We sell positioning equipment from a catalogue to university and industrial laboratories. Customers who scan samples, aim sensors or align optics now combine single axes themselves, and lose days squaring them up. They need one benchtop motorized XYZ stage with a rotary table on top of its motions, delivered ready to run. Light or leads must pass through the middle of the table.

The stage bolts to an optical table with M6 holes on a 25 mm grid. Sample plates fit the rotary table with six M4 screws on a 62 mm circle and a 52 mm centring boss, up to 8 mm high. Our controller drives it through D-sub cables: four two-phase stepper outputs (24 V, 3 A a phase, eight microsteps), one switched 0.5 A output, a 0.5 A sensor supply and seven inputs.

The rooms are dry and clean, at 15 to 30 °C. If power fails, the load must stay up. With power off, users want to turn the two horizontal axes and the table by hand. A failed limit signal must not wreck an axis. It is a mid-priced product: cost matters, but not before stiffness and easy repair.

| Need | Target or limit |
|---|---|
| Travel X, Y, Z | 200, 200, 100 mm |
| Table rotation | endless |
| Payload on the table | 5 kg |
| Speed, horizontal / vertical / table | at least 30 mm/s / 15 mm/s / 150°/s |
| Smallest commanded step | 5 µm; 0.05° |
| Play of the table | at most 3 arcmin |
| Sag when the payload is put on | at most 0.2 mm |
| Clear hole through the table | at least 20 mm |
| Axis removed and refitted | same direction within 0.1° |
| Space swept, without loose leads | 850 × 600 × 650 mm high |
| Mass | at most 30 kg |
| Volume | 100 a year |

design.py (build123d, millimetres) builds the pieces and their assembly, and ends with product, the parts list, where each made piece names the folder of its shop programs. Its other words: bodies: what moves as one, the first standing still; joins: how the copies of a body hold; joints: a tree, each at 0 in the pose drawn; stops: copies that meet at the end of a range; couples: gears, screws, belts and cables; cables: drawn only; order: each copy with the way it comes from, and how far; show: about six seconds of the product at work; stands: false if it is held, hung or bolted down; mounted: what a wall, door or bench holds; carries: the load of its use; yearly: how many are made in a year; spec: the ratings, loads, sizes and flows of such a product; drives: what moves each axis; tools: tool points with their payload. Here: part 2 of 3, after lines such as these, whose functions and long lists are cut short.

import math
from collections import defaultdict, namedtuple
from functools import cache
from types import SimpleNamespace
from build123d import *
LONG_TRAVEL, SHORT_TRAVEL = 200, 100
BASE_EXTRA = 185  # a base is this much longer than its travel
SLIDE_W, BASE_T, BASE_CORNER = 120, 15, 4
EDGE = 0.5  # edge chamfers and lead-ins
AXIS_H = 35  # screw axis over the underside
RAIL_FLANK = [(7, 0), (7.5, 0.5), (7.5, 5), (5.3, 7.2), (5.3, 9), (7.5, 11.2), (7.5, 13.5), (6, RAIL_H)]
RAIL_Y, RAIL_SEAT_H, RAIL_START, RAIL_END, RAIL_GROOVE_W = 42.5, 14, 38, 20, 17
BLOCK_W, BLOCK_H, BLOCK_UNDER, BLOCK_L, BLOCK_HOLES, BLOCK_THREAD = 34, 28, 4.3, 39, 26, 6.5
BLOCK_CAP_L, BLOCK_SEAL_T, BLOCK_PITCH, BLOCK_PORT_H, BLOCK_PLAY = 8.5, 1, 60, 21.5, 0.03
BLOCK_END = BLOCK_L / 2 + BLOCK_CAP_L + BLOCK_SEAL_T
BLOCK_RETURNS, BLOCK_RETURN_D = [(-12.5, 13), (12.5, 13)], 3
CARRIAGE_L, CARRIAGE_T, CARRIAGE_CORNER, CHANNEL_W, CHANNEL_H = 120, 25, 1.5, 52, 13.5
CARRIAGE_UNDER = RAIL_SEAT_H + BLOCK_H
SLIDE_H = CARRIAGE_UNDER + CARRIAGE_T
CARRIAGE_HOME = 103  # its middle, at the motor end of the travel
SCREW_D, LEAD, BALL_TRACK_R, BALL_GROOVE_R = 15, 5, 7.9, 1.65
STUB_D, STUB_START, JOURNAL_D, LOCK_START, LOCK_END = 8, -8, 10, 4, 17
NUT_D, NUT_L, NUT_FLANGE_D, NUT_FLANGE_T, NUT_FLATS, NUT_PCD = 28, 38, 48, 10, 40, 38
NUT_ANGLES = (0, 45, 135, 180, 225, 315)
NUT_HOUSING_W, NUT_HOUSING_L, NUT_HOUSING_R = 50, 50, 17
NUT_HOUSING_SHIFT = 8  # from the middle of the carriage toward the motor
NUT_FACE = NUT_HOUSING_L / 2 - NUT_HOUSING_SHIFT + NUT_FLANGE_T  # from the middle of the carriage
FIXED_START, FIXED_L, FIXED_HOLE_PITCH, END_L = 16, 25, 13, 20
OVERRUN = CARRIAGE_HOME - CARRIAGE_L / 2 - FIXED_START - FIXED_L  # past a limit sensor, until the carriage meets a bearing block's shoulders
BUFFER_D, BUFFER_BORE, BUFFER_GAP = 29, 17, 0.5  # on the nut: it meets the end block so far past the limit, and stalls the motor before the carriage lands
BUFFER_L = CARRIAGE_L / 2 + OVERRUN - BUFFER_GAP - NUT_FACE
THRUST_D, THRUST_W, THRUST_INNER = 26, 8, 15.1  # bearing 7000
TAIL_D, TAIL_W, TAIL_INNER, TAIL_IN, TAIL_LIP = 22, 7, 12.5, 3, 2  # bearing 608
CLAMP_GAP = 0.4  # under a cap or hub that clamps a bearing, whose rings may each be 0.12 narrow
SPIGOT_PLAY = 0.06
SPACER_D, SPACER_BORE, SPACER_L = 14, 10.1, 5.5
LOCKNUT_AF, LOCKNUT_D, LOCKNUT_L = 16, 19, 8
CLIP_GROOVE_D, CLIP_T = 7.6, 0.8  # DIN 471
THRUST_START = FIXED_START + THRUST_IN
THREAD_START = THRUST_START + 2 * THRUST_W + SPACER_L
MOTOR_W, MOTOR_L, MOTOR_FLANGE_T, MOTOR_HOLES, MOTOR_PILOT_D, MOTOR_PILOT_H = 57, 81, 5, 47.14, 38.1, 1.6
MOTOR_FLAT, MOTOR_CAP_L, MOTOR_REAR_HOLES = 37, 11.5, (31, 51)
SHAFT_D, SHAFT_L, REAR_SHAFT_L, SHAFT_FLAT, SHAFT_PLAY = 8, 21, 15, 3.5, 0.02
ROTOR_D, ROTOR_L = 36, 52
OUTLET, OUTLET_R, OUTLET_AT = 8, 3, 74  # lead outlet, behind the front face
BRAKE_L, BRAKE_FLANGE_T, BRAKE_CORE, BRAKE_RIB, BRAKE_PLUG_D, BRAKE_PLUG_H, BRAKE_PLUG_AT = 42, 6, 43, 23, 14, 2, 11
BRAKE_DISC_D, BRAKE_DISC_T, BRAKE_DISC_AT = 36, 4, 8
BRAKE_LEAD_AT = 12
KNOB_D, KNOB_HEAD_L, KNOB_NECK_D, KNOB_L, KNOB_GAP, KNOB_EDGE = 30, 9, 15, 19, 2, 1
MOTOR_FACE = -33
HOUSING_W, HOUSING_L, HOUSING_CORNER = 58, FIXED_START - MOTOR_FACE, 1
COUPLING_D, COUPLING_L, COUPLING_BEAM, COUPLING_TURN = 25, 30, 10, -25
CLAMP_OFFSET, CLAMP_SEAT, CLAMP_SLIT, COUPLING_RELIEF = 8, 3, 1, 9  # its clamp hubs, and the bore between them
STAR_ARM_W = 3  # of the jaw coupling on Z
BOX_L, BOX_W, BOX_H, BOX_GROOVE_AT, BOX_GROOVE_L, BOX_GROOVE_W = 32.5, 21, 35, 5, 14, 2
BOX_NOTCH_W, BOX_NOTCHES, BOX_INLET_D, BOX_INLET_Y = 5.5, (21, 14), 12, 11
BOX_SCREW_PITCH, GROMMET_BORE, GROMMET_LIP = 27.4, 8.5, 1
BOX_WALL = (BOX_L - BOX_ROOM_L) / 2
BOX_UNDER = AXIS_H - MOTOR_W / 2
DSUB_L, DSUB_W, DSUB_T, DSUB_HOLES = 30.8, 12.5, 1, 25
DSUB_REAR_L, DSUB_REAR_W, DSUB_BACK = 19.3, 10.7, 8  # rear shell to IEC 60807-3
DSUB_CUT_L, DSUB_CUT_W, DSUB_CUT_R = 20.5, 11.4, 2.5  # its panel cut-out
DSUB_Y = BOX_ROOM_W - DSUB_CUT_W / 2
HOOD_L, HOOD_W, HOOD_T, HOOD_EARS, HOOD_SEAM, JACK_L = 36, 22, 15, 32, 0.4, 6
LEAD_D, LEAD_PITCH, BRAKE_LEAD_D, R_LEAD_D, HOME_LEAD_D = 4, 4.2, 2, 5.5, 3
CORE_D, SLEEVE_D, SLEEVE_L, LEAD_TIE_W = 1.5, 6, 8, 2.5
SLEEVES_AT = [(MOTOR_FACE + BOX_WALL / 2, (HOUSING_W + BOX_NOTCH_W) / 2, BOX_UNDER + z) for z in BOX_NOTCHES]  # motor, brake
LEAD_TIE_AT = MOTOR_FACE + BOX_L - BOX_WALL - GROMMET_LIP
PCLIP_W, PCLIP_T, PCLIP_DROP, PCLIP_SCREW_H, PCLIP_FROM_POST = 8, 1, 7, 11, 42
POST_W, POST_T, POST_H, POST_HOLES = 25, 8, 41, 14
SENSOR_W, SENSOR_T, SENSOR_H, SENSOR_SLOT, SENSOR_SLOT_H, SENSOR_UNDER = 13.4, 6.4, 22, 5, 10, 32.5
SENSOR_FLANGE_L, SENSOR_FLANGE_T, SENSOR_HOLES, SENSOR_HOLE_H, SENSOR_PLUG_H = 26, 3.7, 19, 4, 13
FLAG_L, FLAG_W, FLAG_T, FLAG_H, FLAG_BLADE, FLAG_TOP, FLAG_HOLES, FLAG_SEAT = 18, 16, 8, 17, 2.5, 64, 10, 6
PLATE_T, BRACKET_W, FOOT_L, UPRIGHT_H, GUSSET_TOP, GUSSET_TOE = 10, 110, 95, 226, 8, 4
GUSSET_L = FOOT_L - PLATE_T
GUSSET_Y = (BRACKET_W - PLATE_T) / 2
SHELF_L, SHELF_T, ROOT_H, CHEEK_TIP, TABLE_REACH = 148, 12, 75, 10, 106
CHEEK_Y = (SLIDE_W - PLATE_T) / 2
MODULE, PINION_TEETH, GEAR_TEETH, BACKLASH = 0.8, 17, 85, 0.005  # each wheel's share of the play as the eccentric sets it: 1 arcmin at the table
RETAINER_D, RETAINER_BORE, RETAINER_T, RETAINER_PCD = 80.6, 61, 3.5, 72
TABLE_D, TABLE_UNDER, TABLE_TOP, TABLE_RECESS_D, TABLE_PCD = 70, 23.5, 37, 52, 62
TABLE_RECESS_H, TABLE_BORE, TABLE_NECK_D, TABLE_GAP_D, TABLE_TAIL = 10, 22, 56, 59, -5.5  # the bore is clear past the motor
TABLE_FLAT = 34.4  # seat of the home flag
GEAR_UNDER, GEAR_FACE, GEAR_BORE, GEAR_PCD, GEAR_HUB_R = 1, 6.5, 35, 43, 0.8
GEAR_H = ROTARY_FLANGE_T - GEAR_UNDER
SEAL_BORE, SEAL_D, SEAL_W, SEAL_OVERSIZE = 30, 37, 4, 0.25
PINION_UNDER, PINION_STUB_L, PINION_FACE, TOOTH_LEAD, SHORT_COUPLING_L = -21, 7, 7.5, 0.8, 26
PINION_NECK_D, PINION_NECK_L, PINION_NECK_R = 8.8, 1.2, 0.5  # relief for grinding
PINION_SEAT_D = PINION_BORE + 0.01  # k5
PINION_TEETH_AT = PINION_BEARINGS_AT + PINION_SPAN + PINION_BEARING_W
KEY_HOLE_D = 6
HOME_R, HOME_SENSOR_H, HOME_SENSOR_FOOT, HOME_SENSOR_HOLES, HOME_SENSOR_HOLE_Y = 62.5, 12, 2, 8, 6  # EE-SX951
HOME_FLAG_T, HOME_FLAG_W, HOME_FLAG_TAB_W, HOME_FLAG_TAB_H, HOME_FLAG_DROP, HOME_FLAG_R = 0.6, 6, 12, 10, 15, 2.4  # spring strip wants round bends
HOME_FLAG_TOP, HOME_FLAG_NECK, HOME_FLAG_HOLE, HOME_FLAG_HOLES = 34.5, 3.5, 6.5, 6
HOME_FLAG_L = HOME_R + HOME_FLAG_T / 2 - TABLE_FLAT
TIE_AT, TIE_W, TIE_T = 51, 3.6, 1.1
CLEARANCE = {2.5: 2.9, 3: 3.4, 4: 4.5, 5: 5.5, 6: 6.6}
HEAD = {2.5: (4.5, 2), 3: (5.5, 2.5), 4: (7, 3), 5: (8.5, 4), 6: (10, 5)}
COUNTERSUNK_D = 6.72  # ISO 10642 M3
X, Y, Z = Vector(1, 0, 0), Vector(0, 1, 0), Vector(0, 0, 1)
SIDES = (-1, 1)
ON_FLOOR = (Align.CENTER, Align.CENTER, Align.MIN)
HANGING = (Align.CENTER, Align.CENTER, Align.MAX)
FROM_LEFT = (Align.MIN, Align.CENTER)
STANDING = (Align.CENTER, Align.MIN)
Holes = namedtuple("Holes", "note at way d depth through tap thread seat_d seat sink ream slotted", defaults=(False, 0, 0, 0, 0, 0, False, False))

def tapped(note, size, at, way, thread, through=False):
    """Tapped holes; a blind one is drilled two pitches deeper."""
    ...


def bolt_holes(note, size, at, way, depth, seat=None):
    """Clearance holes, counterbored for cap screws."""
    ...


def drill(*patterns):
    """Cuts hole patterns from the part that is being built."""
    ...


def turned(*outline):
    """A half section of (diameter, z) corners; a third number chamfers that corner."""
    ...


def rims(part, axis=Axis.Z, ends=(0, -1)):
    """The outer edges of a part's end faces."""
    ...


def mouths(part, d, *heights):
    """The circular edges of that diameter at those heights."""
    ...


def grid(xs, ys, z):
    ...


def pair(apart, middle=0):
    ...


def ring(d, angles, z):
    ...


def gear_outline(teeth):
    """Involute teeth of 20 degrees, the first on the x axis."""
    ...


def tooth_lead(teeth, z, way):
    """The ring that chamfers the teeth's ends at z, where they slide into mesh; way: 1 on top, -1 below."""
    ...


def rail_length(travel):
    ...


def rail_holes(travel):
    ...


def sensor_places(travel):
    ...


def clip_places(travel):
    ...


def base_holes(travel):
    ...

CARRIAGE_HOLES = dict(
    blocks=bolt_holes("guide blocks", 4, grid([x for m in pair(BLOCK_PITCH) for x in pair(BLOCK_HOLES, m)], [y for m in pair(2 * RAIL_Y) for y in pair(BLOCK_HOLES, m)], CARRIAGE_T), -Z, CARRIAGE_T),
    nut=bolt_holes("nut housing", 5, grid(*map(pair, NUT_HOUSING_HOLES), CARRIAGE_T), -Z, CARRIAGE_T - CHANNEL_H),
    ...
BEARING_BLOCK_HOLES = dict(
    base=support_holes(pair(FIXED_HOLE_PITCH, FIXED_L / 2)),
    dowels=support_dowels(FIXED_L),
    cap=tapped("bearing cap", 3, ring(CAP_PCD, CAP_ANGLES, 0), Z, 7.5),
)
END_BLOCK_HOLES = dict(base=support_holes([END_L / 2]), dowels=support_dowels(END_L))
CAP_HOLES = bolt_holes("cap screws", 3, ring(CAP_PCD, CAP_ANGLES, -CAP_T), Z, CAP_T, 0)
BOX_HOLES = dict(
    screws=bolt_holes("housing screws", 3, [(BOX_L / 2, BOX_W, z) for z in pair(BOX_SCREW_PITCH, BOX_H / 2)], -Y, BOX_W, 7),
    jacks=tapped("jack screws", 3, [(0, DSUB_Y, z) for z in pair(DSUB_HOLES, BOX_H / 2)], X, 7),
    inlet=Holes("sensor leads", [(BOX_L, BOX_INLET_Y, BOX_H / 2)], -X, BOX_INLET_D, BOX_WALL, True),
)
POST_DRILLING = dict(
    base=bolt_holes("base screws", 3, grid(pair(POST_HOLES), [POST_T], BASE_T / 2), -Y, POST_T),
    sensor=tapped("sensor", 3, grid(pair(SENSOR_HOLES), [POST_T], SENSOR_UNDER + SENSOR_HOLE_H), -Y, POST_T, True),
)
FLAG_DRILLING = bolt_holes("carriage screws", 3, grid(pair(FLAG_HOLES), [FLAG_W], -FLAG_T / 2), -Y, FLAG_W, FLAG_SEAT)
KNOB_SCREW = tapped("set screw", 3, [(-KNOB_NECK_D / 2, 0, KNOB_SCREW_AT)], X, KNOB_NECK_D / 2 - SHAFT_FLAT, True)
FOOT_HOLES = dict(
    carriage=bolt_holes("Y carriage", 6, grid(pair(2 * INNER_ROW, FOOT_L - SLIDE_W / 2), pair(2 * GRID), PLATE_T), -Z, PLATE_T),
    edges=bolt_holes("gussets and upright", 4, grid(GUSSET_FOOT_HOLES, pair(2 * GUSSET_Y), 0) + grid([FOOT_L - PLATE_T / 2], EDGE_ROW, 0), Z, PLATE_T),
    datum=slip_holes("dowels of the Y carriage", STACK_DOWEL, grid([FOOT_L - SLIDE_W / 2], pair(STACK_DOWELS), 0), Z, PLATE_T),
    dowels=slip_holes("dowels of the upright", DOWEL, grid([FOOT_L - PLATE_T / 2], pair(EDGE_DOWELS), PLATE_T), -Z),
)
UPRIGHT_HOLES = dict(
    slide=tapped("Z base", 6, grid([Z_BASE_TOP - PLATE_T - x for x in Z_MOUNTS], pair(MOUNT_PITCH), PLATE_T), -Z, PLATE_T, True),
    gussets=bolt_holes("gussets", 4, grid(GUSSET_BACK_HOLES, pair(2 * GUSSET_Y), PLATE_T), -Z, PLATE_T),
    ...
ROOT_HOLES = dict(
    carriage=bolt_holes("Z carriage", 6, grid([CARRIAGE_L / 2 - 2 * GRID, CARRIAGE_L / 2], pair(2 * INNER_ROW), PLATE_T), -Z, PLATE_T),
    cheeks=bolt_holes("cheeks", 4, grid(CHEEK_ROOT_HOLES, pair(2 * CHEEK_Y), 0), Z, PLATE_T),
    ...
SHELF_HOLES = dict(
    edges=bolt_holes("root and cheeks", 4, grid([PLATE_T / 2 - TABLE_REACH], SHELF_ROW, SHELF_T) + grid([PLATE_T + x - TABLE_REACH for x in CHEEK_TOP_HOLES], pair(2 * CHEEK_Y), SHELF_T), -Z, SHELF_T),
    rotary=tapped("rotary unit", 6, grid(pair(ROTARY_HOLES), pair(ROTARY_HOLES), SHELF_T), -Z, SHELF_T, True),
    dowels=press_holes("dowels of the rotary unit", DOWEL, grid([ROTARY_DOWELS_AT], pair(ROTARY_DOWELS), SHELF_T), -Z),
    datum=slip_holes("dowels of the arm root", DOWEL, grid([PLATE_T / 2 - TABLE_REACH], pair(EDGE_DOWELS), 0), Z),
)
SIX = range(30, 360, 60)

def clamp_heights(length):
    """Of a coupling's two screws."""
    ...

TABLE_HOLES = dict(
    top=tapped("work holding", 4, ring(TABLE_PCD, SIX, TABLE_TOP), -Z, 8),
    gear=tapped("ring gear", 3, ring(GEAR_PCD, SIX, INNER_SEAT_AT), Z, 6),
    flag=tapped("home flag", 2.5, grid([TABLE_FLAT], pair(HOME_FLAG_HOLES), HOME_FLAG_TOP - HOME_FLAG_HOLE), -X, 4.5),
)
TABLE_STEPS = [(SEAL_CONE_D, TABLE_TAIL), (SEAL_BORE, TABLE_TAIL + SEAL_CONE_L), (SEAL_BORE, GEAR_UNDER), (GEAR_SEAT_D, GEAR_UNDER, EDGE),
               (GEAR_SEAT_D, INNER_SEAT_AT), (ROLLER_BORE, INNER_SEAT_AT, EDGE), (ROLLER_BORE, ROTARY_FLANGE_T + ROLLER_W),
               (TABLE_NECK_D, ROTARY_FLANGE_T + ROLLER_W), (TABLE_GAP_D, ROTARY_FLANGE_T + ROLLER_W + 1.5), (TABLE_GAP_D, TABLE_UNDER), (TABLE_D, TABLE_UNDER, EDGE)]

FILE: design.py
@cache
def make_table():
    floor = TABLE_TOP - TABLE_RECESS_H
    with BuildPart() as table:
        revolve(turned(*TABLE_STEPS, (TABLE_D, TABLE_TOP, EDGE), (TABLE_RECESS_D, TABLE_TOP, EDGE), (TABLE_RECESS_D, floor), (TABLE_BORE, floor, EDGE), (TABLE_BORE, TABLE_TAIL, EDGE)))
        with Locations((TABLE_FLAT, 0, 0)):
            Box(TABLE_D, TABLE_D, TABLE_TOP, align=(Align.MIN, Align.CENTER, Align.MIN), mode=Mode.SUBTRACT)
        drill(*TABLE_HOLES.values())
    return table.part


RETAINER_HOLES = Holes("retainer screws", ring(RETAINER_PCD, SIX, 0), Z, CLEARANCE[3], RETAINER_T, True, sink=COUNTERSUNK_D)


@cache
def make_retainer():
    with BuildPart() as retainer:
        revolve(turned((RETAINER_BORE, 0), (RETAINER_D, 0), (RETAINER_D, RETAINER_T, EDGE), (RETAINER_BORE, RETAINER_T)))
        drill(RETAINER_HOLES)
    return retainer.part


GEAR_HOLES = bolt_holes("table screws", 3, ring(GEAR_PCD, SIX, 0), Z, GEAR_H)


@cache
def make_ring_gear():
    """Its hub clamps the inner ring of the table's bearing."""
    with BuildPart() as gear:
        extrude(gear_outline(GEAR_TEETH), GEAR_FACE, dir=Z)
        revolve(tooth_lead(GEAR_TEETH, 0, -1), mode=Mode.SUBTRACT)
        Cylinder(TABLE_NECK_D / 2, GEAR_H, align=ON_FLOOR)
        Cylinder(GEAR_BORE / 2, GEAR_H, align=ON_FLOOR, mode=Mode.SUBTRACT)
        chamfer(mouths(gear, GEAR_BORE, GEAR_H), EDGE)
        fillet(mouths(gear, TABLE_NECK_D, GEAR_FACE), GEAR_HUB_R)
        drill(GEAR_HOLES)
    return gear.part


# Outside from below: stub for the coupling, bearing seat, relief
PINION_STEPS = [(SHAFT_D - SHAFT_PLAY, 0, EDGE), (SHAFT_D - SHAFT_PLAY, PINION_STUB_L), (PINION_SEAT_D, PINION_STUB_L, EDGE), (PINION_SEAT_D, PINION_TEETH_AT - PINION_NECK_L),
                (PINION_NECK_D, PINION_TEETH_AT - PINION_NECK_L), (PINION_NECK_D, PINION_TEETH_AT)]


@cache
def make_pinion():
    with BuildPart() as pinion:
        revolve(turned(*PINION_STEPS, (0, PINION_TEETH_AT), (0, 0)))
        extrude(Pos(0, 0, PINION_TEETH_AT) * gear_outline(PINION_TEETH), PINION_FACE, dir=Z)
        revolve(tooth_lead(PINION_TEETH, PINION_TEETH_AT + PINION_FACE, 1), mode=Mode.SUBTRACT)
        fillet(mouths(pinion, PINION_NECK_D, PINION_TEETH_AT - PINION_NECK_L, PINION_TEETH_AT), PINION_NECK_R)
    return pinion.part


@cache
def make_home_flag():
    """A tab on the table's rim, a thin arm, and a blade that hangs into the sensor."""
    with BuildPart() as flag:
        with BuildSketch(Plane.XZ) as side:
            Rectangle(HOME_FLAG_L, HOME_FLAG_DROP, align=(Align.MIN, Align.MAX))
            fillet(side.vertices().group_by(Axis.Y)[-1], HOME_FLAG_R + HOME_FLAG_T)
            with Locations((HOME_FLAG_T, -HOME_FLAG_T)):
                RectangleRounded(HOME_FLAG_L - 2 * HOME_FLAG_T, 2 * HOME_FLAG_DROP, HOME_FLAG_R, align=(Align.MIN, Align.MAX), mode=Mode.SUBTRACT)
            with Locations((0, -HOME_FLAG_TAB_H)):
                Rectangle(HOME_FLAG_T, HOME_FLAG_DROP, align=(Align.MIN, Align.MAX), mode=Mode.SUBTRACT)
        extrude(amount=HOME_FLAG_W / 2, both=True)
        with BuildSketch(Plane.YZ):
            with Locations((0, -HOME_FLAG_TAB_H)):
                Rectangle(HOME_FLAG_TAB_W, HOME_FLAG_TAB_H - HOME_FLAG_NECK, align=STANDING)
        extrude(amount=HOME_FLAG_T)
        drill(Holes("screws", grid([0], pair(HOME_FLAG_HOLES), -HOME_FLAG_HOLE), X, CLEARANCE[2.5], HOME_FLAG_T))
    return flag.part


# ---------------------------------------------------------------- bought parts

def key_socket(across, top, depth):
    with BuildSketch(Plane.XY.offset(top), mode=Mode.PRIVATE) as socket:
        RegularPolygon(across / 2, 6, major_radius=False)
    extrude(socket.sketch, -depth, mode=Mode.SUBTRACT)


@cache
def make_cap_screw(size, length):
    head_d, key = HEAD[size]
    with BuildPart() as screw:
        revolve(turned((0, -length), (size, -length, size / 10), (size, 0), (head_d, 0), (head_d, size, size / 10), (0, size)))
        key_socket(key, size, 0.55 * size)
    return screw.part


@cache
def make_set_screw(size, length):
    with BuildPart() as screw:
        revolve(turned((0, -length), (size, -length, 0.12 * size), (size, 0), (0, 0)))
        key_socket(size / 2, 0, size / 2)
    return screw.part


@cache
def make_countersunk_screw(size, length):
    with BuildPart() as screw:
        revolve(turned((0, -length), (size, -length, size / 10), (size, (size - COUNTERSUNK_D) / 2), (COUNTERSUNK_D, 0), (0, 0)))
        key_socket(2, 0, 1.3)
    return screw.part


@cache
def make_dowel(d, length):
    with BuildPart() as dowel:
        revolve(turned((0, 0), (d, 0, d / 10), (d, length, d / 10), (0, length)))
    return dowel.part


@cache
def make_buffer():
    with BuildPart() as buffer:
        revolve(turned((BUFFER_BORE, 0), (BUFFER_D, 0, EDGE), (BUFFER_D, BUFFER_L, EDGE), (BUFFER_BORE, BUFFER_L)))
    return buffer.part


@cache
def make_blanking_plug():
    with BuildPart() as plug:
        revolve(turned((0, -5), (KEY_HOLE_D + 0.3, -5, EDGE), (KEY_HOLE_D + 0.3, 0), (KEY_HOLE_D + 2, 0), (KEY_HOLE_D + 2, 1, EDGE), (0, 1)))
    return plug.part


@cache
def make_inner_ring(bore, outside, width):
    with BuildPart() as race:
        revolve(turned((bore, 0, 0.3), (outside, 0), (outside, width), (bore, width, 0.3)))
    return race.part


@cache
def make_outer_ring(inner, outside, width):
    """With its rolling elements and shields, which lie a little under the faces."""
    inside, rim = inner + 0.6, (inner + outside) / 2
    with BuildPart() as race:
        revolve(turned((inside, 0.2), (rim, 0.2), (rim, 0), (outside, 0, 0.3), (outside, width, 0.3), (rim, width), (rim, width - 0.2), (inside, width - 0.2)))
    return race.part


@cache
def make_lip_seal():
    with BuildPart() as seal:
        revolve(turned((SEAL_BORE + 2, 0), (SEAL_D + SEAL_OVERSIZE, 0, 0.3), (SEAL_D + SEAL_OVERSIZE, SEAL_W), (SEAL_D - 2, SEAL_W), (SEAL_D - 2, 1), (SEAL_BORE + 3, 1), (SEAL_BORE + 1.5, SEAL_W - 0.5), (SEAL_BORE, SEAL_W - 0.5), (SEAL_BORE, SEAL_W - 1)))
    return seal.part


@cache
def make_grommet():
    with BuildPart() as grommet:
        revolve(turned((GROMMET_BORE, -BOX_WALL - GROMMET_LIP), (BOX_INLET_D + 1, -BOX_WALL - GROMMET_LIP, EDGE), (BOX_INLET_D + 1, -BOX_WALL), (BOX_INLET_D, -BOX_WALL),
                       (BOX_INLET_D, 0), (BOX_INLET_D + 3, 0), (BOX_INLET_D + 3, 1.5, EDGE), (GROMMET_BORE, 1.5, EDGE)))
    return grommet.part


@cache
def make_sleeve(bore, length=SLEEVE_L):
    with BuildPart() as sleeve:
        Cylinder(SLEEVE_D / 2, length)
        Hole(bore / 2)
    return sleeve.part


@cache
def make_lead_tie():
    """Drawn tight round both sensor leads, it is too large to pass the grommet."""
    with BuildPart() as tie:
        with BuildSketch():
            SlotCenterToCenter(LEAD_PITCH, LEAD_D + 2 * TIE_T)
            Rectangle(4.5, LEAD_D / 2 + 4, align=STANDING)
            SlotCenterToCenter(LEAD_PITCH, LEAD_D, mode=Mode.SUBTRACT)
        extrude(amount=LEAD_TIE_W)
    return tie.part


PCLIP_DRILLING = bolt_holes("base screw", 3, [(0, 2 * PCLIP_T, 0)], -Y, 2 * PCLIP_T, 0)


@cache
def make_p_clip(lead_d):
    with BuildPart() as clip:
        with BuildSketch(Plane.YZ):
            with Locations((PCLIP_T, -PCLIP_DROP)):
                Rectangle(2 * PCLIP_T, 1.5 * PCLIP_DROP, align=STANDING)
            with Locations((PCLIP_T + lead_d / 2, -PCLIP_DROP)):
                Circle(lead_d / 2 + PCLIP_T)
                Circle(lead_d / 2, mode=Mode.SUBTRACT)
        extrude(amount=PCLIP_W / 2, both=True)
        drill(PCLIP_DRILLING)
    return clip.part


@cache
def make_circlip():
    with BuildPart() as clip:
        with BuildSketch():
            Circle(5.3)
            with Locations((5.2, -1.9), (5.2, 1.9)):
                Circle(1.4)
                Circle(0.6, mode=Mode.SUBTRACT)
            Circle(CLIP_GROOVE_D / 2, mode=Mode.SUBTRACT)
            Rectangle(8, 1.2, align=FROM_LEFT, mode=Mode.SUBTRACT)
        extrude(amount=CLIP_T)
    return clip.part


@cache
def make_locknut():
    with BuildPart() as nut:
        Cylinder(LOCKNUT_D / 2, LOCKNUT_L, align=ON_FLOOR)
        Box(LOCKNUT_AF, LOCKNUT_AF, LOCKNUT_L, align=ON_FLOOR, mode=Mode.INTERSECT)
        Hole(JOURNAL_D / 2)
        drill(Holes("socket of its locking screw", ring(LOCKNUT_D, [135], LOCKNUT_L / 2), (X - Y).normalized(), 2, 2))
    return nut.part


def rail_section(play=0):
    with BuildSketch(mode=Mode.PRIVATE) as section:
        Polygon(*RAIL_FLANK, *[(-y, z) for y, z in reversed(RAIL_FLANK)], align=None)
        if play:
            offset(amount=play, kind=Kind.INTERSECTION)
    return Plane.YZ * section.sketch


@cache
def make_rail(travel):
    with BuildPart() as rail:
        extrude(rail_section(), rail_length(travel))
        drill(rail_holes(travel))
    return rail.part


BLOCK_TAPS = tapped("carriage", 4, grid(pair(BLOCK_HOLES), pair(BLOCK_HOLES), BLOCK_H), -Z, BLOCK_THREAD)
GREASE_PORTS = [tapped("grease port", 3, [(s * BLOCK_END, 0, BLOCK_PORT_H)], -s * X, 8.5) for s in SIDES]


def ball_returns():
    with BuildSketch(Plane.YZ, mode=Mode.PRIVATE) as tubes:
        with Locations(*BLOCK_RETURNS):
            Circle(BLOCK_RETURN_D / 2)
    return tubes.sketch


@cache
def make_guide_block():
    with BuildPart() as block:
        with Locations((0, 0, BLOCK_H)):
            Box(BLOCK_L, BLOCK_W - 0.6, BLOCK_H - BLOCK_UNDER, align=HANGING)
            Box(BLOCK_L, BLOCK_W, 5, align=HANGING)  # ground reference edges
        extrude(rail_section(BLOCK_PLAY), BLOCK_L, both=True, mode=Mode.SUBTRACT)
        extrude(ball_returns(), BLOCK_L, both=True, mode=Mode.SUBTRACT)
        drill(BLOCK_TAPS)
    return block.part


@cache
def make_block_caps():
    """The two return caps, with the return tubes between them."""
    middles = pair(BLOCK_L + BLOCK_CAP_L)
    with BuildPart() as caps:
        with Locations(*[(x, 0, BLOCK_UNDER) for x in middles]):
            Box(BLOCK_CAP_L, BLOCK_W - 1, BLOCK_H - BLOCK_UNDER - 1, align=ON_FLOOR)
        chamfer(caps.edges().filter_by(Axis.X).group_by(Axis.Z)[-1], 2.5)
        extrude(ball_returns(), BLOCK_L / 2, both=True)
        extrude(rail_section(0.4), BLOCK_END, both=True, mode=Mode.SUBTRACT)
        drill(*GREASE_PORTS, *[Holes("side port", grid(middles, [s * (BLOCK_W - 1) / 2], BLOCK_PORT_H - 0.5), -s * Y, 2.5, 1.5) for s in SIDES])
    return caps.part


@cache
def make_block_wipers():
    """The two end wipers, with the bottom strips between them."""
    with BuildPart() as wipers:
        with Locations(*[(x, 0, BLOCK_UNDER - 0.8) for x in pair(2 * BLOCK_END - BLOCK_SEAL_T)]):
            Box(BLOCK_SEAL_T, BLOCK_W - 2, BLOCK_H - BLOCK_UNDER - 2, align=ON_FLOOR)
        with Locations(*[(0, y, BLOCK_UNDER) for y in pair(24)]):
            Box(2 * BLOCK_END, 6, 0.8, align=HANGING)
        extrude(rail_section(0.2), BLOCK_END, both=True, mode=Mode.SUBTRACT)
        drill(*GREASE_PORTS)
    return wipers.part


@cache
def make_small_screw(head_d, head_h, d, length):
    """Screws and plugs that come fitted in a bought unit."""
    with BuildPart() as screw:
        revolve(turned((0, -length), (d, -length), (d, 0), (head_d, 0), (head_d, head_h, head_h / 3), (0, head_h)))
        key_socket(d * 2 / 3, head_h, head_h * 2 / 3)
    return screw.part


def tail_start(travel):
    return travel + BASE_EXTRA - END_L + TAIL_IN


def shaft_flat(start, length):
    with Locations((-SHAFT_FLAT, 0, start)):
        Box(1, SHAFT_D, length, align=(Align.MAX, Align.CENTER, Align.MIN), mode=Mode.SUBTRACT)


@cache
def make_ball_screw(travel):
    tail, stub_d = tail_start(travel), STUB_D - SHAFT_PLAY
    clip = tail + TAIL_W
    ball = Face(Wire.make_circle(BALL_GROOVE_R, Plane((BALL_TRACK_R, 0, 0), X, -Y)))
    turn = Solid.sweep(ball, Edge.make_helix(LEAD, LEAD, BALL_TRACK_R), is_frenet=True)
    with BuildPart() as screw:
        with Locations((0, 0, THREAD_START)):
            Cylinder(SCREW_D / 2, tail - THREAD_START, rotation=(0, 0, 90), align=ON_FLOOR)
        with Locations(*[(0, 0, THREAD_START + k * LEAD) for k in range(-1, int(tail - THREAD_START) // LEAD + 2)]):
            add(turn, mode=Mode.SUBTRACT)
        revolve(turned((0, STUB_START), (stub_d, STUB_START, EDGE), (stub_d, LOCK_START), (JOURNAL_D, LOCK_START, EDGE), (JOURNAL_D, THREAD_START + 1), (0, THREAD_START + 1)))
        revolve(turned((0, tail - 1), (STUB_D, tail - 1), (STUB_D, clip), (CLIP_GROOVE_D, clip), (CLIP_GROOVE_D, clip + CLIP_T + 0.1), (STUB_D, clip + CLIP_T + 0.1), (STUB_D, clip + 3, EDGE), (0, clip + 3)))
    return screw.part


NUT_DRILLING = bolt_holes("flange screws", 5, ring(NUT_PCD, NUT_ANGLES, NUT_FLANGE_T), -Z, NUT_FLANGE_T, 0)


@cache
def make_ball_nut():
    bore, body_d, end = SCREW_D + 0.2, NUT_D - 0.04, NUT_FLANGE_T - NUT_L
    with BuildPart() as nut:
        revolve(turned((bore, end), (body_d, end, EDGE), (body_d, 0), (NUT_FLANGE_D, 0), (NUT_FLANGE_D, NUT_FLANGE_T, EDGE), (bore, NUT_FLANGE_T)))
        Box(2 * NUT_FLANGE_D, NUT_FLATS, 2 * NUT_L, mode=Mode.INTERSECT)
        drill(NUT_DRILLING)
    return nut.part


def clamp_holes(length):
    return dict(
        heads=bolt_holes("clamp screws", 3, [(-COUPLING_D / 2, -CLAMP_OFFSET, z) for z in clamp_heights(length)], X, COUPLING_D / 2, COUPLING_D / 2 - CLAMP_SEAT),
        taps=tapped("clamp screws", 3, [(CLAMP_SLIT / 2, -CLAMP_OFFSET, z) for z in clamp_heights(length)], X, COUPLING_D / 2 - 2, True),
    )


@cache
def make_coupling(length, jaws=False):
    """Each hub is slit, and a screw across the slit clamps it on its shaft. A jaw coupling is drawn in one piece with its star."""
    low, high = pair(COUPLING_BEAM, length / 2)
    with BuildPart() as coupling:
        revolve(turned((SHAFT_D, 0, 0.3), (COUPLING_D, 0, EDGE), (COUPLING_D, length, EDGE), (SHAFT_D, length, 0.3), (SHAFT_D, high), (COUPLING_RELIEF, high), (COUPLING_RELIEF, low), (SHAFT_D, low)))
        if jaws:  # the star's arms lie a little under the claws
            with Locations(*[Rot(0, 0, a) * Pos(COUPLING_D / 2, 0, length / 2) for a in range(0, 360, 60)]):
                Box(2, STAR_ARM_W, COUPLING_BEAM, mode=Mode.SUBTRACT)
        else:
            for z in (low + k * COUPLING_BEAM / 4 for k in range(5)):
                revolve(turned((14, z - 0.3), (COUPLING_D, z - 0.3), (COUPLING_D, z + 0.3), (14, z + 0.3)), mode=Mode.SUBTRACT)
        with Locations((0, 0, 0), (0, 0, high)):
            Box(CLAMP_SLIT, COUPLING_D, low, align=(Align.CENTER, Align.MAX, Align.MIN), mode=Mode.SUBTRACT)
        drill(*clamp_holes(length).values())
    return coupling.part


REAR_SCREWS = [p[:2] for a, b in (MOTOR_REAR_HOLES, MOTOR_REAR_HOLES[::-1]) for p in grid(pair(a), pair(b), 0)]
MOTOR_FLANGE_HOLES = bolt_holes("motor screws", 4, grid(pair(MOTOR_HOLES), pair(MOTOR_HOLES), -MOTOR_FLANGE_T), Z, MOTOR_FLANGE_T, 0)


def motor_section(width):
    """Square, with a flute at each corner for the mounting screws."""
    with BuildSketch(mode=Mode.PRIVATE) as section:
        Rectangle(width, width)
        with GridLocations(MOTOR_FLAT + 20, MOTOR_FLAT + 20, 2, 2):
            RectangleRounded(20, 20, 7, mode=Mode.SUBTRACT)
        fillet([v for v in section.vertices() if max(abs(v.X), abs(v.Y)) > width / 2 - 0.01], 1.5)
    return section.sketch


@cache
def make_motor_case():
    with BuildPart() as case:
        with BuildSketch():
            RectangleRounded(MOTOR_W, MOTOR_W, 4)
        extrude(amount=-MOTOR_FLANGE_T)
        extrude(motor_section(MOTOR_W - 0.6), -MOTOR_L)  # lamination stack
        for z in (0, MOTOR_CAP_L - MOTOR_L):  # end caps
            extrude(Plane.XY.offset(z) * motor_section(MOTOR_W), -MOTOR_CAP_L)
        Cylinder((MOTOR_PILOT_D - SPIGOT_PLAY) / 2, MOTOR_PILOT_H, align=ON_FLOOR)
        with Locations(((MOTOR_W + OUTLET) / 2, 0, -OUTLET_AT)):
            Box(OUTLET, OUTLET, OUTLET)
        fillet(rims(case, Axis.X, [-1]), OUTLET_R)
        with Locations((0, 0, -MOTOR_L / 2)):
            Cylinder(ROTOR_D / 2 + 0.3, ROTOR_L + 0.2, mode=Mode.SUBTRACT)
            Cylinder(SHAFT_D / 2 + 0.02, 2 * MOTOR_L, mode=Mode.SUBTRACT)
        drill(MOTOR_FLANGE_HOLES, Holes("rear screws", [(x, y, -MOTOR_L) for x, y in REAR_SCREWS], Z, 2, 11))
    return case.part


@cache
def make_motor_rotor():
    shaft_d, rear, (back, front) = SHAFT_D - SHAFT_PLAY, -MOTOR_L - REAR_SHAFT_L, pair(ROTOR_L, -MOTOR_L / 2)
    with BuildPart() as rotor:
        revolve(turned((0, rear), (shaft_d, rear, EDGE), (shaft_d, back), (ROTOR_D, back), (ROTOR_D, front), (shaft_d, front), (shaft_d, SHAFT_L, EDGE), (0, SHAFT_L)))
        shaft_flat(SHAFT_L - REAR_SHAFT_L, REAR_SHAFT_L)
        shaft_flat(rear, REAR_SHAFT_L - 2)
    return rotor.part


@cache
def make_brake_housing():
    """Holds the coil, the springs and the armature."""
    with BuildPart() as brake:
        with BuildSketch() as cover:
            Rectangle(BRAKE_CORE, BRAKE_CORE)
            Rectangle(MOTOR_W, BRAKE_RIB)
            Rectangle(BRAKE_RIB, MOTOR_W)
            fillet(cover.vertices(), 2.5)
        extrude(amount=-BRAKE_L)
        chamfer(rims(brake, ends=[0]), 1)
        extrude(Plane.XY.offset(-0.4) * motor_section(MOTOR_W), 0.4 - BRAKE_FLANGE_T)
        with BuildSketch(Plane((-MOTOR_W / 2, 0, -BRAKE_PLUG_AT))):  # domed blanking plug
            with BuildLine():
                Polyline((-BRAKE_PLUG_H, 0), (0, 0), (0, BRAKE_PLUG_D / 2))
                TangentArc((-BRAKE_PLUG_H, 0), (0, BRAKE_PLUG_D / 2), tangent=Y)
            make_face()
        revolve(axis=Axis((0, 0, -BRAKE_PLUG_AT), X))
        with Locations((MOTOR_W / 2, 0, -BRAKE_LEAD_AT)):  # lead outlet
            Box(OUTLET, OUTLET, OUTLET, align=(Align.MIN, Align.CENTER, Align.CENTER))
        Cylinder(SHAFT_D / 2 + 1, REAR_SHAFT_L + 2, align=HANGING, mode=Mode.SUBTRACT)
        with Locations((0, 0, -BRAKE_DISC_AT)):
            Cylinder(BRAKE_DISC_D / 2 + 1, BRAKE_DISC_T + 0.4, mode=Mode.SUBTRACT)
        drill(Holes("screws", [(x, y, 0) for x, y in REAR_SCREWS], -Z, 2, BRAKE_FLANGE_T))
    return brake.part


@cache
def make_brake_disc():
    with BuildPart() as disc:
        Cylinder(BRAKE_DISC_D / 2, BRAKE_DISC_T)
        with BuildSketch():
            Circle(SHAFT_D / 2)
            with Locations((-SHAFT_FLAT, 0)):
                Rectangle(SHAFT_D, SHAFT_D, align=FROM_LEFT, mode=Mode.INTERSECT)
        extrude(amount=BRAKE_DISC_T, both=True, mode=Mode.SUBTRACT)
    return disc.part


def sensor_pins(mode):
    with Locations(*[(0, SENSOR_W / 2 + 2.54 * (k - 1.5), 0) for k in range(4)]):
        Box(0.6, 1, 6, align=HANGING, mode=mode)


SENSOR_DRILLING = bolt_holes("sensor screws", 3, grid(pair(SENSOR_HOLES), [SENSOR_FLANGE_T], SENSOR_HOLE_H), -Y, SENSOR_FLANGE_T, 0)


@cache
def make_limit_sensor():
    with BuildPart() as sensor:
        Box(SENSOR_T, SENSOR_W, SENSOR_H, align=(Align.CENTER, Align.MIN, Align.MIN))
        Box(SENSOR_FLANGE_L, SENSOR_FLANGE_T, 2 * SENSOR_HOLE_H, align=(Align.CENTER, Align.MIN, Align.MIN))
        with Locations((0, SENSOR_W / 2, SENSOR_H)):
            Box(SENSOR_T, SENSOR_SLOT, SENSOR_SLOT_H, align=HANGING, mode=Mode.SUBTRACT)
        with Locations((0, SENSOR_W / 2, SENSOR_HOLE_H + 1)):  # indicator window
            Cylinder(2, SENSOR_T + 0.8, rotation=(0, 90, 0))
        sensor_pins(Mode.ADD)
        drill(SENSOR_DRILLING)
    return sensor.part


@cache
def make_sensor_plug():
    with BuildPart() as plug:
        with Locations((0, SENSOR_W / 2, 0)):
            Box(SENSOR_T - 0.6, SENSOR_W - 0.6, SENSOR_PLUG_H, align=HANGING)
        chamfer(plug.edges().filter_by(Axis.X).group_by(Axis.Z)[0], 3)
        sensor_pins(Mode.SUBTRACT)
    return plug.part


HOME_SENSOR_DRILLING = Holes("screws", grid(pair(HOME_SENSOR_HOLES), [HOME_SENSOR_HOLE_Y], HOME_SENSOR_FOOT), -Z, CLEARANCE[3], HOME_SENSOR_FOOT)


@cache
def make_home_sensor():
    with BuildPart() as sensor:
        Box(SENSOR_W, 6, HOME_SENSOR_H, align=ON_FLOOR)
        Box(SENSOR_W, HOME_SENSOR_HOLE_Y + 3, HOME_SENSOR_FOOT, align=(Align.CENTER, Align.MIN, Align.MIN))
        with Locations((0, 0, HOME_SENSOR_H)):
            Box(SENSOR_SLOT, 6, 6.5, align=HANGING, mode=Mode.SUBTRACT)
        drill(HOME_SENSOR_DRILLING)
    return sensor.part


@cache
def make_dsub(rows):
    """Flange on z = 0, the shell and pins above it, the rear shell below."""
    with BuildPart() as socket:
        with BuildSketch():
            RectangleRounded(DSUB_L, DSUB_W, 1)
            with GridLocations(DSUB_HOLES, 0, 2, 1):
                Circle(1.6, mode=Mode.SUBTRACT)
        extrude(amount=DSUB_T)
        with BuildSketch(Plane.XY.offset(DSUB_T)) as shell:
            Trapezoid(18.4, 9.2, 80)
            fillet(shell.vertices(), 2.5)
            offset(amount=-0.5, mode=Mode.SUBTRACT)
        extrude(amount=6)
        with BuildSketch():
            RectangleRounded(DSUB_REAR_L, DSUB_REAR_W, DSUB_CUT_R)
        extrude(amount=-DSUB_BACK)
        with Locations(*[(2.77 * (k - (n - 1) / 2), (j - (len(rows) - 1) / 2) * 5.7 / len(rows), DSUB_T) for j, n in enumerate(rows) for k in range(n)]):
            Cylinder(0.5, 5, align=ON_FLOOR)
    return socket.part


@cache
def make_jack_screw():
    with BuildPart() as jack:
        with BuildSketch():
            RegularPolygon(4.75 / 2, 6, major_radius=False, rotation=30)
        extrude(amount=5)
        Cylinder(1.5, JACK_L, align=HANGING)
        drill(Holes("4-40 UNC", [(0, 0, 5)], -Z, 2.4, 4))
    return jack.part


HOOD_TAPS = tapped("lock screws", 3, grid(pair(DSUB_HOLES), [0], 0), -Z, 8, True)
HOOD_SCREWS = tapped("shell screws", 2, grid(pair(13), [HOOD_T / 2], 9 - HOOD_L), -Y, HOOD_T, True)._replace(seat_d=4.5, seat=2)
HOOD_INLET = Holes("leads", [(0, 0, -HOOD_L)], Z, R_LEAD_D + HOME_LEAD_D, HOOD_L - DSUB_BACK)


@cache
def make_plug_hood():
    with BuildPart() as hood:
        with BuildSketch(Plane.XZ) as plan:
            half = [(HOOD_EARS / 2, 0), (HOOD_EARS / 2, -6), (HOOD_W / 2, -8), (HOOD_W / 2, 6 - HOOD_L), (HOOD_T / 2, -HOOD_L)]
            Polygon(*reversed(half), *[(-x, z) for x, z in half], align=None)
        extrude(amount=HOOD_T / 2, both=True)
        chamfer(rims(hood, Axis.Y), 1)
        with BuildSketch(Plane.XZ):  # seam of the two half shells
            Rectangle(2 * HOOD_EARS, 3 * HOOD_L)
            offset(plan.sketch_local, -HOOD_SEAM, kind=Kind.INTERSECTION, mode=Mode.SUBTRACT)
        extrude(amount=HOOD_SEAM / 2, both=True, mode=Mode.SUBTRACT)
        Box(DSUB_REAR_L, DSUB_REAR_W, DSUB_BACK, align=HANGING, mode=Mode.SUBTRACT)
        drill(HOOD_TAPS, HOOD_SCREWS, HOOD_INLET)
    return hood.part


@cache
def make_cable_tie():
    """Round the rotary motor and its two leads."""
    flat, side = MOTOR_FLAT / 2, (MOTOR_W - 0.6) / 2
    with BuildPart() as tie:
        with BuildSketch(mode=Mode.PRIVATE) as bundle:
            Polygon((side, -flat), (side + 5, -12), (side + 7.5, -3), (side + 7.5, 3), (side, flat), (flat, side), (-flat, side), (-side, flat), (-side, -flat), (-flat, -side), (flat, -side), align=None)
        with BuildSketch():
            offset(bundle.sketch, TIE_T)
        extrude(amount=TIE_W / 2, both=True)
        extrude(bundle.sketch, TIE_W, both=True, mode=Mode.SUBTRACT)
        with Locations((-side, 0, 0)):
            Box(4.5, 6, 5.5, align=(Align.MAX, Align.CENTER, Align.CENTER))
    return tie.part


# ---------------------------------------------------------------- where the copies lie, what they move with, and their order

PLACES, BODIES, JOINS, CABLES = defaultdict(list), defaultdict(list, frame=[]), [], []


def put(piece, body, *places):
    """Places copies of a piece on a body, and gives their names."""
    names = [f"{piece}-{len(PLACES[piece]) + k + 1}" for k in range(len(places))]
    PLACES[piece] += places
    BODIES[body] += names
    return names


def heading(place, way):
    return tuple(round(c, 4) for c in (place * Pos(way)).position - place.position)


def point(place, *at):
    return tuple(round(c, 3) for c in (place * Pos(*at)).position)


def step(names, place=None, way=Z, travel=40):
    """A step of the assembly; the way that it comes from is given in the frame of place."""
    return {"put": names, "from": heading(place, way), "travel": travel} if place else {"put": names}


def group(name, steps, place, way, travel):
    return [{"group": name, "steps": steps}, step(["@" + name], place, way, travel)]


def seats(holes, only=None):
    return [Plane(Vector(p) + holes.way * holes.seat, z_dir=-holes.way).location for p in holes.at if only is None or p[0] in only]


def screws(size, length, body, holes, *places, only=None):
    """The step that puts cap screws into a pattern of holes."""
    return step(put(f"Screw M{size}x{length}", body, *[place * seat for place in places for seat in seats(holes, only)]), places[0], -holes.way, length + holes.seat + 2)


def set_screws(size, length, body, holes, place):
    """The step that runs set screws down to the end of their holes."""
    return step(put(f"Set screw M{size}x{length}", body, *[place * seat * Pos(0, 0, length - holes.thread) for seat in seats(holes)]), place, -holes.way, 35)


def dowels(piece, body, host, holes, place):
    """The step that presses dowels into their host."""
    names = put(piece, body, *[place * seat * Pos(0, 0, -holes.depth) for seat in seats(holes)])
    JOINS.extend([name, *host, "press"] for name in names)
    return step(names, place, -holes.way)


def coupling(piece, length, body, place, shafts):
    """The steps that push a coupling up to the driven shaft's shoulder, and clamp it once the motor is on."""
    hubs, heads = put(piece, body, place), clamp_holes(length)["heads"]
    JOINS.extend([*hubs, shaft, "clamp"] for shaft in shafts)
    return step(hubs, place, -Z), step(put("Clamp screw", body, *[place * seat for seat in seats(heads)]), place, -heads.way, 45)

def bearing(name, inner_body, outer_body, place):
    return put(name + " inner ring", inner_body, place) + put(name + " outer ring", outer_body, place)


def run(body, place, *stations):
    """Stations of a cable, each a point and a direction in the frame of place."""
    return [[body, point(place, *at), heading(place, Vector(way).normalized())] for at, way in stations]


def cable(d, through):
    CABLES.append({"d": d, "finish": "black rubber", "through": through})


def motor_with_knob(still, turning, case_at, rotor_at):
    """Places a stepper and its knob; gives case, rotor and the steps."""
    case, rotor = put("Motor case", still, case_at), put("Motor rotor", turning, rotor_at)
    rear = put("Motor rear screw", still, *[case_at * Pos(x, y, -MOTOR_L) * Rot(180, 0, 0) for x, y in REAR_SCREWS])
    knob_at = rotor_at * Pos(0, 0, -MOTOR_L - KNOB_GAP - KNOB_L)
    return case + rotor, [
        step(case + rotor + rear, case_at, -Z),
        screws(4, 12, still, MOTOR_FLANGE_HOLES, case_at),
        step(put("Knob", turning, knob_at), knob_at, -Z),
        set_screws(3, 4, turning, KNOB_SCREW, knob_at),
    ]


def motor_with_brake(still, turning, case_at, rotor_at):
    """Places the stepper that comes with a brake; gives case, rotor and the steps."""
    case, rotor = put("Z motor case", still, case_at), put("Z motor rotor", turning, rotor_at)
    rear_at = case_at * Pos(0, 0, -MOTOR_L)
    brake = put("Brake housing", still, rear_at) + put("Brake disc", turning, rear_at * Pos(0, 0, -BRAKE_DISC_AT))
    brake += put("Brake screw", still, *[rear_at * Pos(x, y, -BRAKE_FLANGE_T) * Rot(180, 0, 0) for x, y in REAR_SCREWS])
    return case + rotor, [step(case + rotor + brake, case_at, -Z), screws(4, 12, still, MOTOR_FLANGE_HOLES, case_at)]


def slide_cables(still, at, travel, braked):
    """The leads of a slide's motor, sensors and brake, each to the solder cups of its socket."""
    side, middle = (MOTOR_W + OUTLET) / 2, BOX_UNDER + BOX_H / 2
    cups, socket_y, inlet_y = MOTOR_FACE + DSUB_BACK, HOUSING_W / 2 + DSUB_Y, HOUSING_W / 2 + BOX_INLET_Y
    (_, notch_y, motor_z), (_, _, brake_z) = SLEEVES_AT
    cable(LEAD_D, run(still, at, ((MOTOR_FACE - OUTLET_AT + OUTLET / 2, side, AXIS_H), X), ((MOTOR_FACE - 20, notch_y, motor_z), X), ((cups + 2, notch_y, motor_z), X)))
    cable(CORE_D, run(still, at, ((cups + 2, notch_y, motor_z), X), ((cups + 8, side + 5, motor_z), Y), ((cups, socket_y + 1, motor_z + 1), -X)))  # one core of four
    if braked:
        start = MOTOR_FACE - MOTOR_L - BRAKE_LEAD_AT
        cable(BRAKE_LEAD_D, run(still, at, ((start, side, AXIS_H - OUTLET / 2), -Z), ((start + 14, side + 2, 18), X), ((start + 28, side + 6, 11), (1, 0.3, -2)), ((start + 38, side + 6, 4), (1, -0.3, 0)),
                                ((start + 48, side + 1, 11), (1, -0.3, 2)), ((MOTOR_FACE - 20, notch_y, brake_z), X), ((cups + 2, notch_y, brake_z), X)))
        cable(CORE_D, run(still, at, ((cups + 2, notch_y, brake_z), X), ((cups + 8, side + 5, brake_z - 3), (0, 2, -1)), ((cups, socket_y + 1, brake_z - 3), -X)))  # one core of two
    sensor_y, plug, post_y = SLIDE_W / 2 + POST_T + SENSOR_W / 2, SENSOR_UNDER - SENSOR_PLUG_H, SLIDE_W / 2 + POST_T + LEAD_D / 2 + EDGE
    (near, far), low = sensor_places(travel), PCLIP_SCREW_H - PCLIP_DROP
    clipped = [((x + end, SLIDE_W / 2 + PCLIP_T + LEAD_D / 2, low), -X) for x in reversed(clip_places(travel)) for end in (PCLIP_W / 2, -PCLIP_W / 2)]
    from_near = [((near, sensor_y, plug), -Z), ((near - 15, sensor_y, plug - 15), -X)]
    from_far = [((far, sensor_y, plug), -Z), ((far - 15, sensor_y - 2, low + 1), (-1, -0.4, -0.1)), *clipped, *[((x, post_y, low), -X) for x in reversed(pair(POST_W, near))]]
    for start, z in ((from_near, middle + LEAD_PITCH / 2), (from_far, middle - LEAD_PITCH / 2)):
        cable(LEAD_D, run(still, at, *start, ((42, sensor_y - 5, z - 7), (-1, -0.2, 0.5)), ((22, inlet_y + 14, z), (-1, -1.2, 0.1)), ((0, inlet_y, z), -X),
                          ((LEAD_TIE_AT - LEAD_TIE_W, inlet_y, z), -X), ((cups, socket_y, z), -X)))


def slide(name, at, travel, pose, still, mounts=(), braked=False, pinned="along"):
    """Places one slide, which is built lying flat and run in on its own, on the body still; gives its steps, its drive and the place of its carriage's top."""
    moving, turning, size = name + " carriage", name + " screw", "Long" if travel == LONG_TRAVEL else "Short"
    length, middle, holes = travel + BASE_EXTRA, CARRIAGE_HOME + pose, base_holes(travel)

    def axial(x):
        return at * Plane((x, 0, AXIS_H), x_dir=Y, z_dir=X).location

    # Base and guides
    bed = put(size + " base", still, at)
    steps = [step(bed), dowels("Dowel", still, bed, holes["dowels"], at)]
    rails_at = [at * Pos(RAIL_START, y, RAIL_SEAT_H) for y in pair(2 * RAIL_Y)]
    steps += [step(put(size + " rail", still, *rails_at), at), screws(4, 16, still, rail_holes(travel), *rails_at)]
    for end in SIDES:
        for y in pair(2 * RAIL_Y):
            block_at = at * Pos(middle + end * BLOCK_PITCH / 2, y, RAIL_SEAT_H)
            block = [n for piece in ("Guide block", "Block caps", "Block wipers") for n in put(piece, moving, block_at)]
            block += put("Grease plug", moving, block_at * Plane((end * BLOCK_END, 0, BLOCK_PORT_H), z_dir=end * X).location)
            steps.append(step(block, at, X, length - RAIL_END - middle + CARRIAGE_L / 2 + 5))

    # The screw with its nut housing and both bearing blocks is built aside
    housing_at, nut_at = (axial(x) for x in pair(NUT_HOUSING_L, middle - NUT_HOUSING_SHIFT))
    cap_at, fixed_at, end_at = axial(FIXED_START - CLAMP_GAP), axial(FIXED_START), axial(length - END_L)
    screw, nut = put(size + " ball screw", turning, axial(0)), put(size + " screw ball nut", moving, nut_at)
    fixed, end_block = put("Bearing block", still, fixed_at), put("End block", still, end_at)
    thrust = [bearing("Thrust bearing", turning, still, axial(THRUST_START + k * THRUST_W)) for k in (1, 0)]
    tail = bearing("Tail bearing", turning, still, axial(tail_start(travel)))
    clip = put("Circlip", turning, axial(tail_start(travel) + TAIL_W))
    buffer = put("Buffer", moving, axial(middle + NUT_FACE))  # centred by the heads of the nut's screws
    JOINS.append([*buffer, *nut, "glue"])
    steps += group(name + " drive", [
        step(screw + nut),
        step(put("Nut housing", moving, housing_at), at, -X, length),
        screws(5, 20, moving, NUT_DRILLING, nut_at),
        step(put("Spacer", turning, axial(THREAD_START - SPACER_L)), at, -X, 60),
        step(fixed, at, -X, 60),
        *[step(rings, at, -X, 60) for rings in thrust],
        step(put("Spacer", turning, axial(THRUST_START - SPACER_L)), at, -X),
        step(put("Locknut", turning, axial(THRUST_START - SPACER_L - LOCKNUT_L)), at, -X),
        step(put("Bearing cap", still, cap_at), at, -X),
        screws(3, 10, still, CAP_HOLES, cap_at),
        step(buffer, at, X, length),
        step(end_block, at, X),
        step(tail, at, X),
        step(clip, at, X),
    ], at, Z, 70)
    steps += [screws(5, 35, still, BEARING_BLOCK_HOLES["base"], fixed_at), screws(5, 35, still, END_BLOCK_HOLES["base"], end_at)]

    # Coupling and motor
    coupling_at, motor_at = axial(LOCK_START - COUPLING_L) * Rot(0, 0, COUPLING_TURN), axial(MOTOR_FACE)
    motor, motor_steps = (motor_with_brake if braked else motor_with_knob)(still, turning, motor_at, motor_at)
    fit_coupling, clamp_coupling = coupling("Jaw coupling" if braked else "Coupling", COUPLING_L, turning, coupling_at, [motor[1], *screw])
    steps += [
        fit_coupling,
        step(put("Motor housing", still, motor_at), at, -X, 60),
        screws(5, 16, still, holes["housing"], at),
        *motor_steps,
        clamp_coupling,
    ]

    # Socket and limit sensors
    box_at = at * Pos(MOTOR_FACE, HOUSING_W / 2, BOX_UNDER)
    socket_at = box_at * Plane((0, DSUB_Y, BOX_H / 2), x_dir=Z, z_dir=-X).location
    posts_at = [at * Pos(x, SLIDE_W / 2, 0) for x in sensor_places(travel)]
    sensors_at = [place * Pos(0, POST_T, SENSOR_UNDER) for place in posts_at]
    clips_at = [at * Pos(p) for p in holes["clips"].at]
    box = put("Socket box", still, box_at)
    sleeves = [put(piece, still, at * Plane(p, z_dir=X).location) for piece, p in zip(["Motor lead sleeve"] + ["Brake lead sleeve"] * braked, SLEEVES_AT)]
    steps += group(name + " socket box", [  # wired while it is open
        step(box),
        step(put("Grommet", still, box_at * Plane(BOX_HOLES["inlet"].at[0], z_dir=X).location), at, X, 10),
        step(put("Socket 15" if braked else "Socket 9", still, socket_at), socket_at),
        step(put("Jack screw", still, *[socket_at * Pos(x, 0, DSUB_T) for x in pair(DSUB_HOLES)]), socket_at),
        *[step(sleeve, at, -Y, 10) for sleeve in sleeves],
        {"put": put("Lead tie", still, at * Plane((LEAD_TIE_AT, HOUSING_W / 2 + BOX_INLET_Y, BOX_UNDER + BOX_H / 2), x_dir=Z, z_dir=-X).location), "in_place": "tied"},
    ], at, Y, 40)
    steps += [
        screws(3, 20, still, BOX_HOLES["screws"], box_at),
        step(put("Sensor post", still, *posts_at), at, Y),
        screws(3, 12, still, POST_DRILLING["base"], *posts_at),
        *[step(put("Limit sensor", still, place) + put("Sensor plug", still, place), at, Y) for place in sensors_at],
        screws(3, 10, still, SENSOR_DRILLING, *sensors_at),
        step(put("P-clip", still, *clips_at), at, Y),
        screws(3, 8, still, PCLIP_DRILLING, *clips_at),
    ]
    slide_cables(still, at, travel, braked)

    # Carriage
    carriage_at, flag_at = at * Pos(middle, 0, CARRIAGE_UNDER), at * Pos(middle, SLIDE_W / 2, FLAG_TOP)
    carriage = put("Carriage", moving, carriage_at)
    steps += [
        *group(name + " pinned carriage", [step(carriage), dowels("Stack dowel", moving, carriage, CARRIAGE_HOLES[pinned], carriage_at)], at, Z, 40),
        screws(4, 25, moving, CARRIAGE_HOLES["blocks"], carriage_at),
        screws(5, 16, moving, CARRIAGE_HOLES["nut"], carriage_at),
        step(put("Limit flag", moving, flag_at), at),
        screws(3, 16, moving, FLAG_DRILLING, flag_at),
    ]

    # The finished slide goes onto its dowels. Its carriage is run to each end in turn, to uncover the mounting holes at the other.
    steps = group(name + " slide", steps, at if mounts else None, Z, 40)
    for shift, rows in ((travel - pose, [x for x in mounts if x < middle]), (-pose, [x for x in mounts if x > middle])):
        if rows:
            steps.append({**screws(6, 16, still, holes["mount"], at, only=rows), "aside": dict.fromkeys(BODIES[moving], heading(at, X * shift))})

    line = {"on": still, "at": point(at, middle, 0, AXIS_H), "axis": heading(at, X)}
    reach = [-pose - OVERRUN, travel - pose + BUFFER_GAP]
    return SimpleNamespace(
        steps=steps,
        stops=[{"joint": name, "at": value, "between": meeting} for meeting, value in zip((carriage + fixed, buffer + end_block), reach)],
        top=at * Pos(middle, 0, SLIDE_H),
        joints=[{"name": name, "type": "slide", "moves": moving, "range": reach, **line}, {"name": turning, "type": "hinge", "moves": turning, **line}],
        couple={"follows": turning, "drive": name, "ratio": -360 / LEAD, "between": screw + nut, "unit": True},
        drive={"joint": name, "by": motor, "rated": thrust_of(RUNNING_TORQUE), "peak": thrust_of(PULL_OUT_TORQUE), "speed": 20 if braked else 40, "brake": braked},
    )


# The steppers hold 1.9 N m. On 24 V such motors give about these torques, in N m, at 480 rpm, at 150 rpm and from rest.
RUNNING_TORQUE, TURNING_TORQUE, PULL_OUT_TORQUE = 0.6, 0.9, 1.3
SCREW_EFFICIENCY, GEAR_EFFICIENCY, PAYLOAD_KG = 0.9, 0.95, 5
RATIO = GEAR_TEETH / PINION_TEETH


def thrust_of(torque):
    return round(2 * math.pi * SCREW_EFFICIENCY * torque / (LEAD / 1000), -1)


def on_edge(x, y, z):
    """A plate that stands along x, its far face at y."""
    return Plane((x, y, z), x_dir=X, z_dir=-Y).location


def upright_at(x, z):
    """A plate that stands across x, its back at x."""
    return Plane((x, 0, z), x_dir=Z, z_dir=X).location


def bracket(at, body):
    back_at = at * upright_at(GUSSET_L, PLATE_T)
    foot, upright = put("Foot", body, at), put("Upright", body, back_at)
    return group("bracket", [
        step(foot),
        *group("pinned upright", [
            step(upright),
            dowels("Dowel", body, upright, UPRIGHT_HOLES["datum"], back_at),
            dowels("Stack dowel", body, upright, UPRIGHT_HOLES["dowels"], back_at),
        ], at, Z, 40),
        step(put("Gusset", body, *[at * on_edge(0, y + PLATE_T / 2, PLATE_T) for y in pair(2 * GUSSET_Y)]), at, -X, FOOT_L),
        screws(4, 16, body, FOOT_HOLES["edges"], at),
        screws(4, 16, body, UPRIGHT_HOLES["gussets"], back_at),
    ], at, Z, 40) + [screws(6, 14, body, FOOT_HOLES["carriage"], at)]


def arm(at, body):
    root_at, shelf_at = at * upright_at(0, 0), at * Pos(TABLE_REACH, 0, ROOT_H)
    root, shelf = put("Arm root", body, root_at), put("Shelf", body, shelf_at)
    return group("arm", [
        step(root),
        dowels("Dowel", body, root, ROOT_HOLES["dowels"], root_at),
        step(put("Cheek", body, *[at * on_edge(PLATE_T, y + PLATE_T / 2, 0) for y in pair(2 * CHEEK_Y)]), at, X),
        screws(4, 16, body, ROOT_HOLES["cheeks"], root_at),
        *group("pinned shelf", [step(shelf), dowels("Dowel", body, shelf, SHELF_HOLES["dowels"], shelf_at)], at, Z, 40),
        screws(4, 16, body, SHELF_HOLES["edges"], shelf_at),
    ], at, X, 40) + [screws(6, 14, body, ROOT_HOLES["carriage"], root_at)]
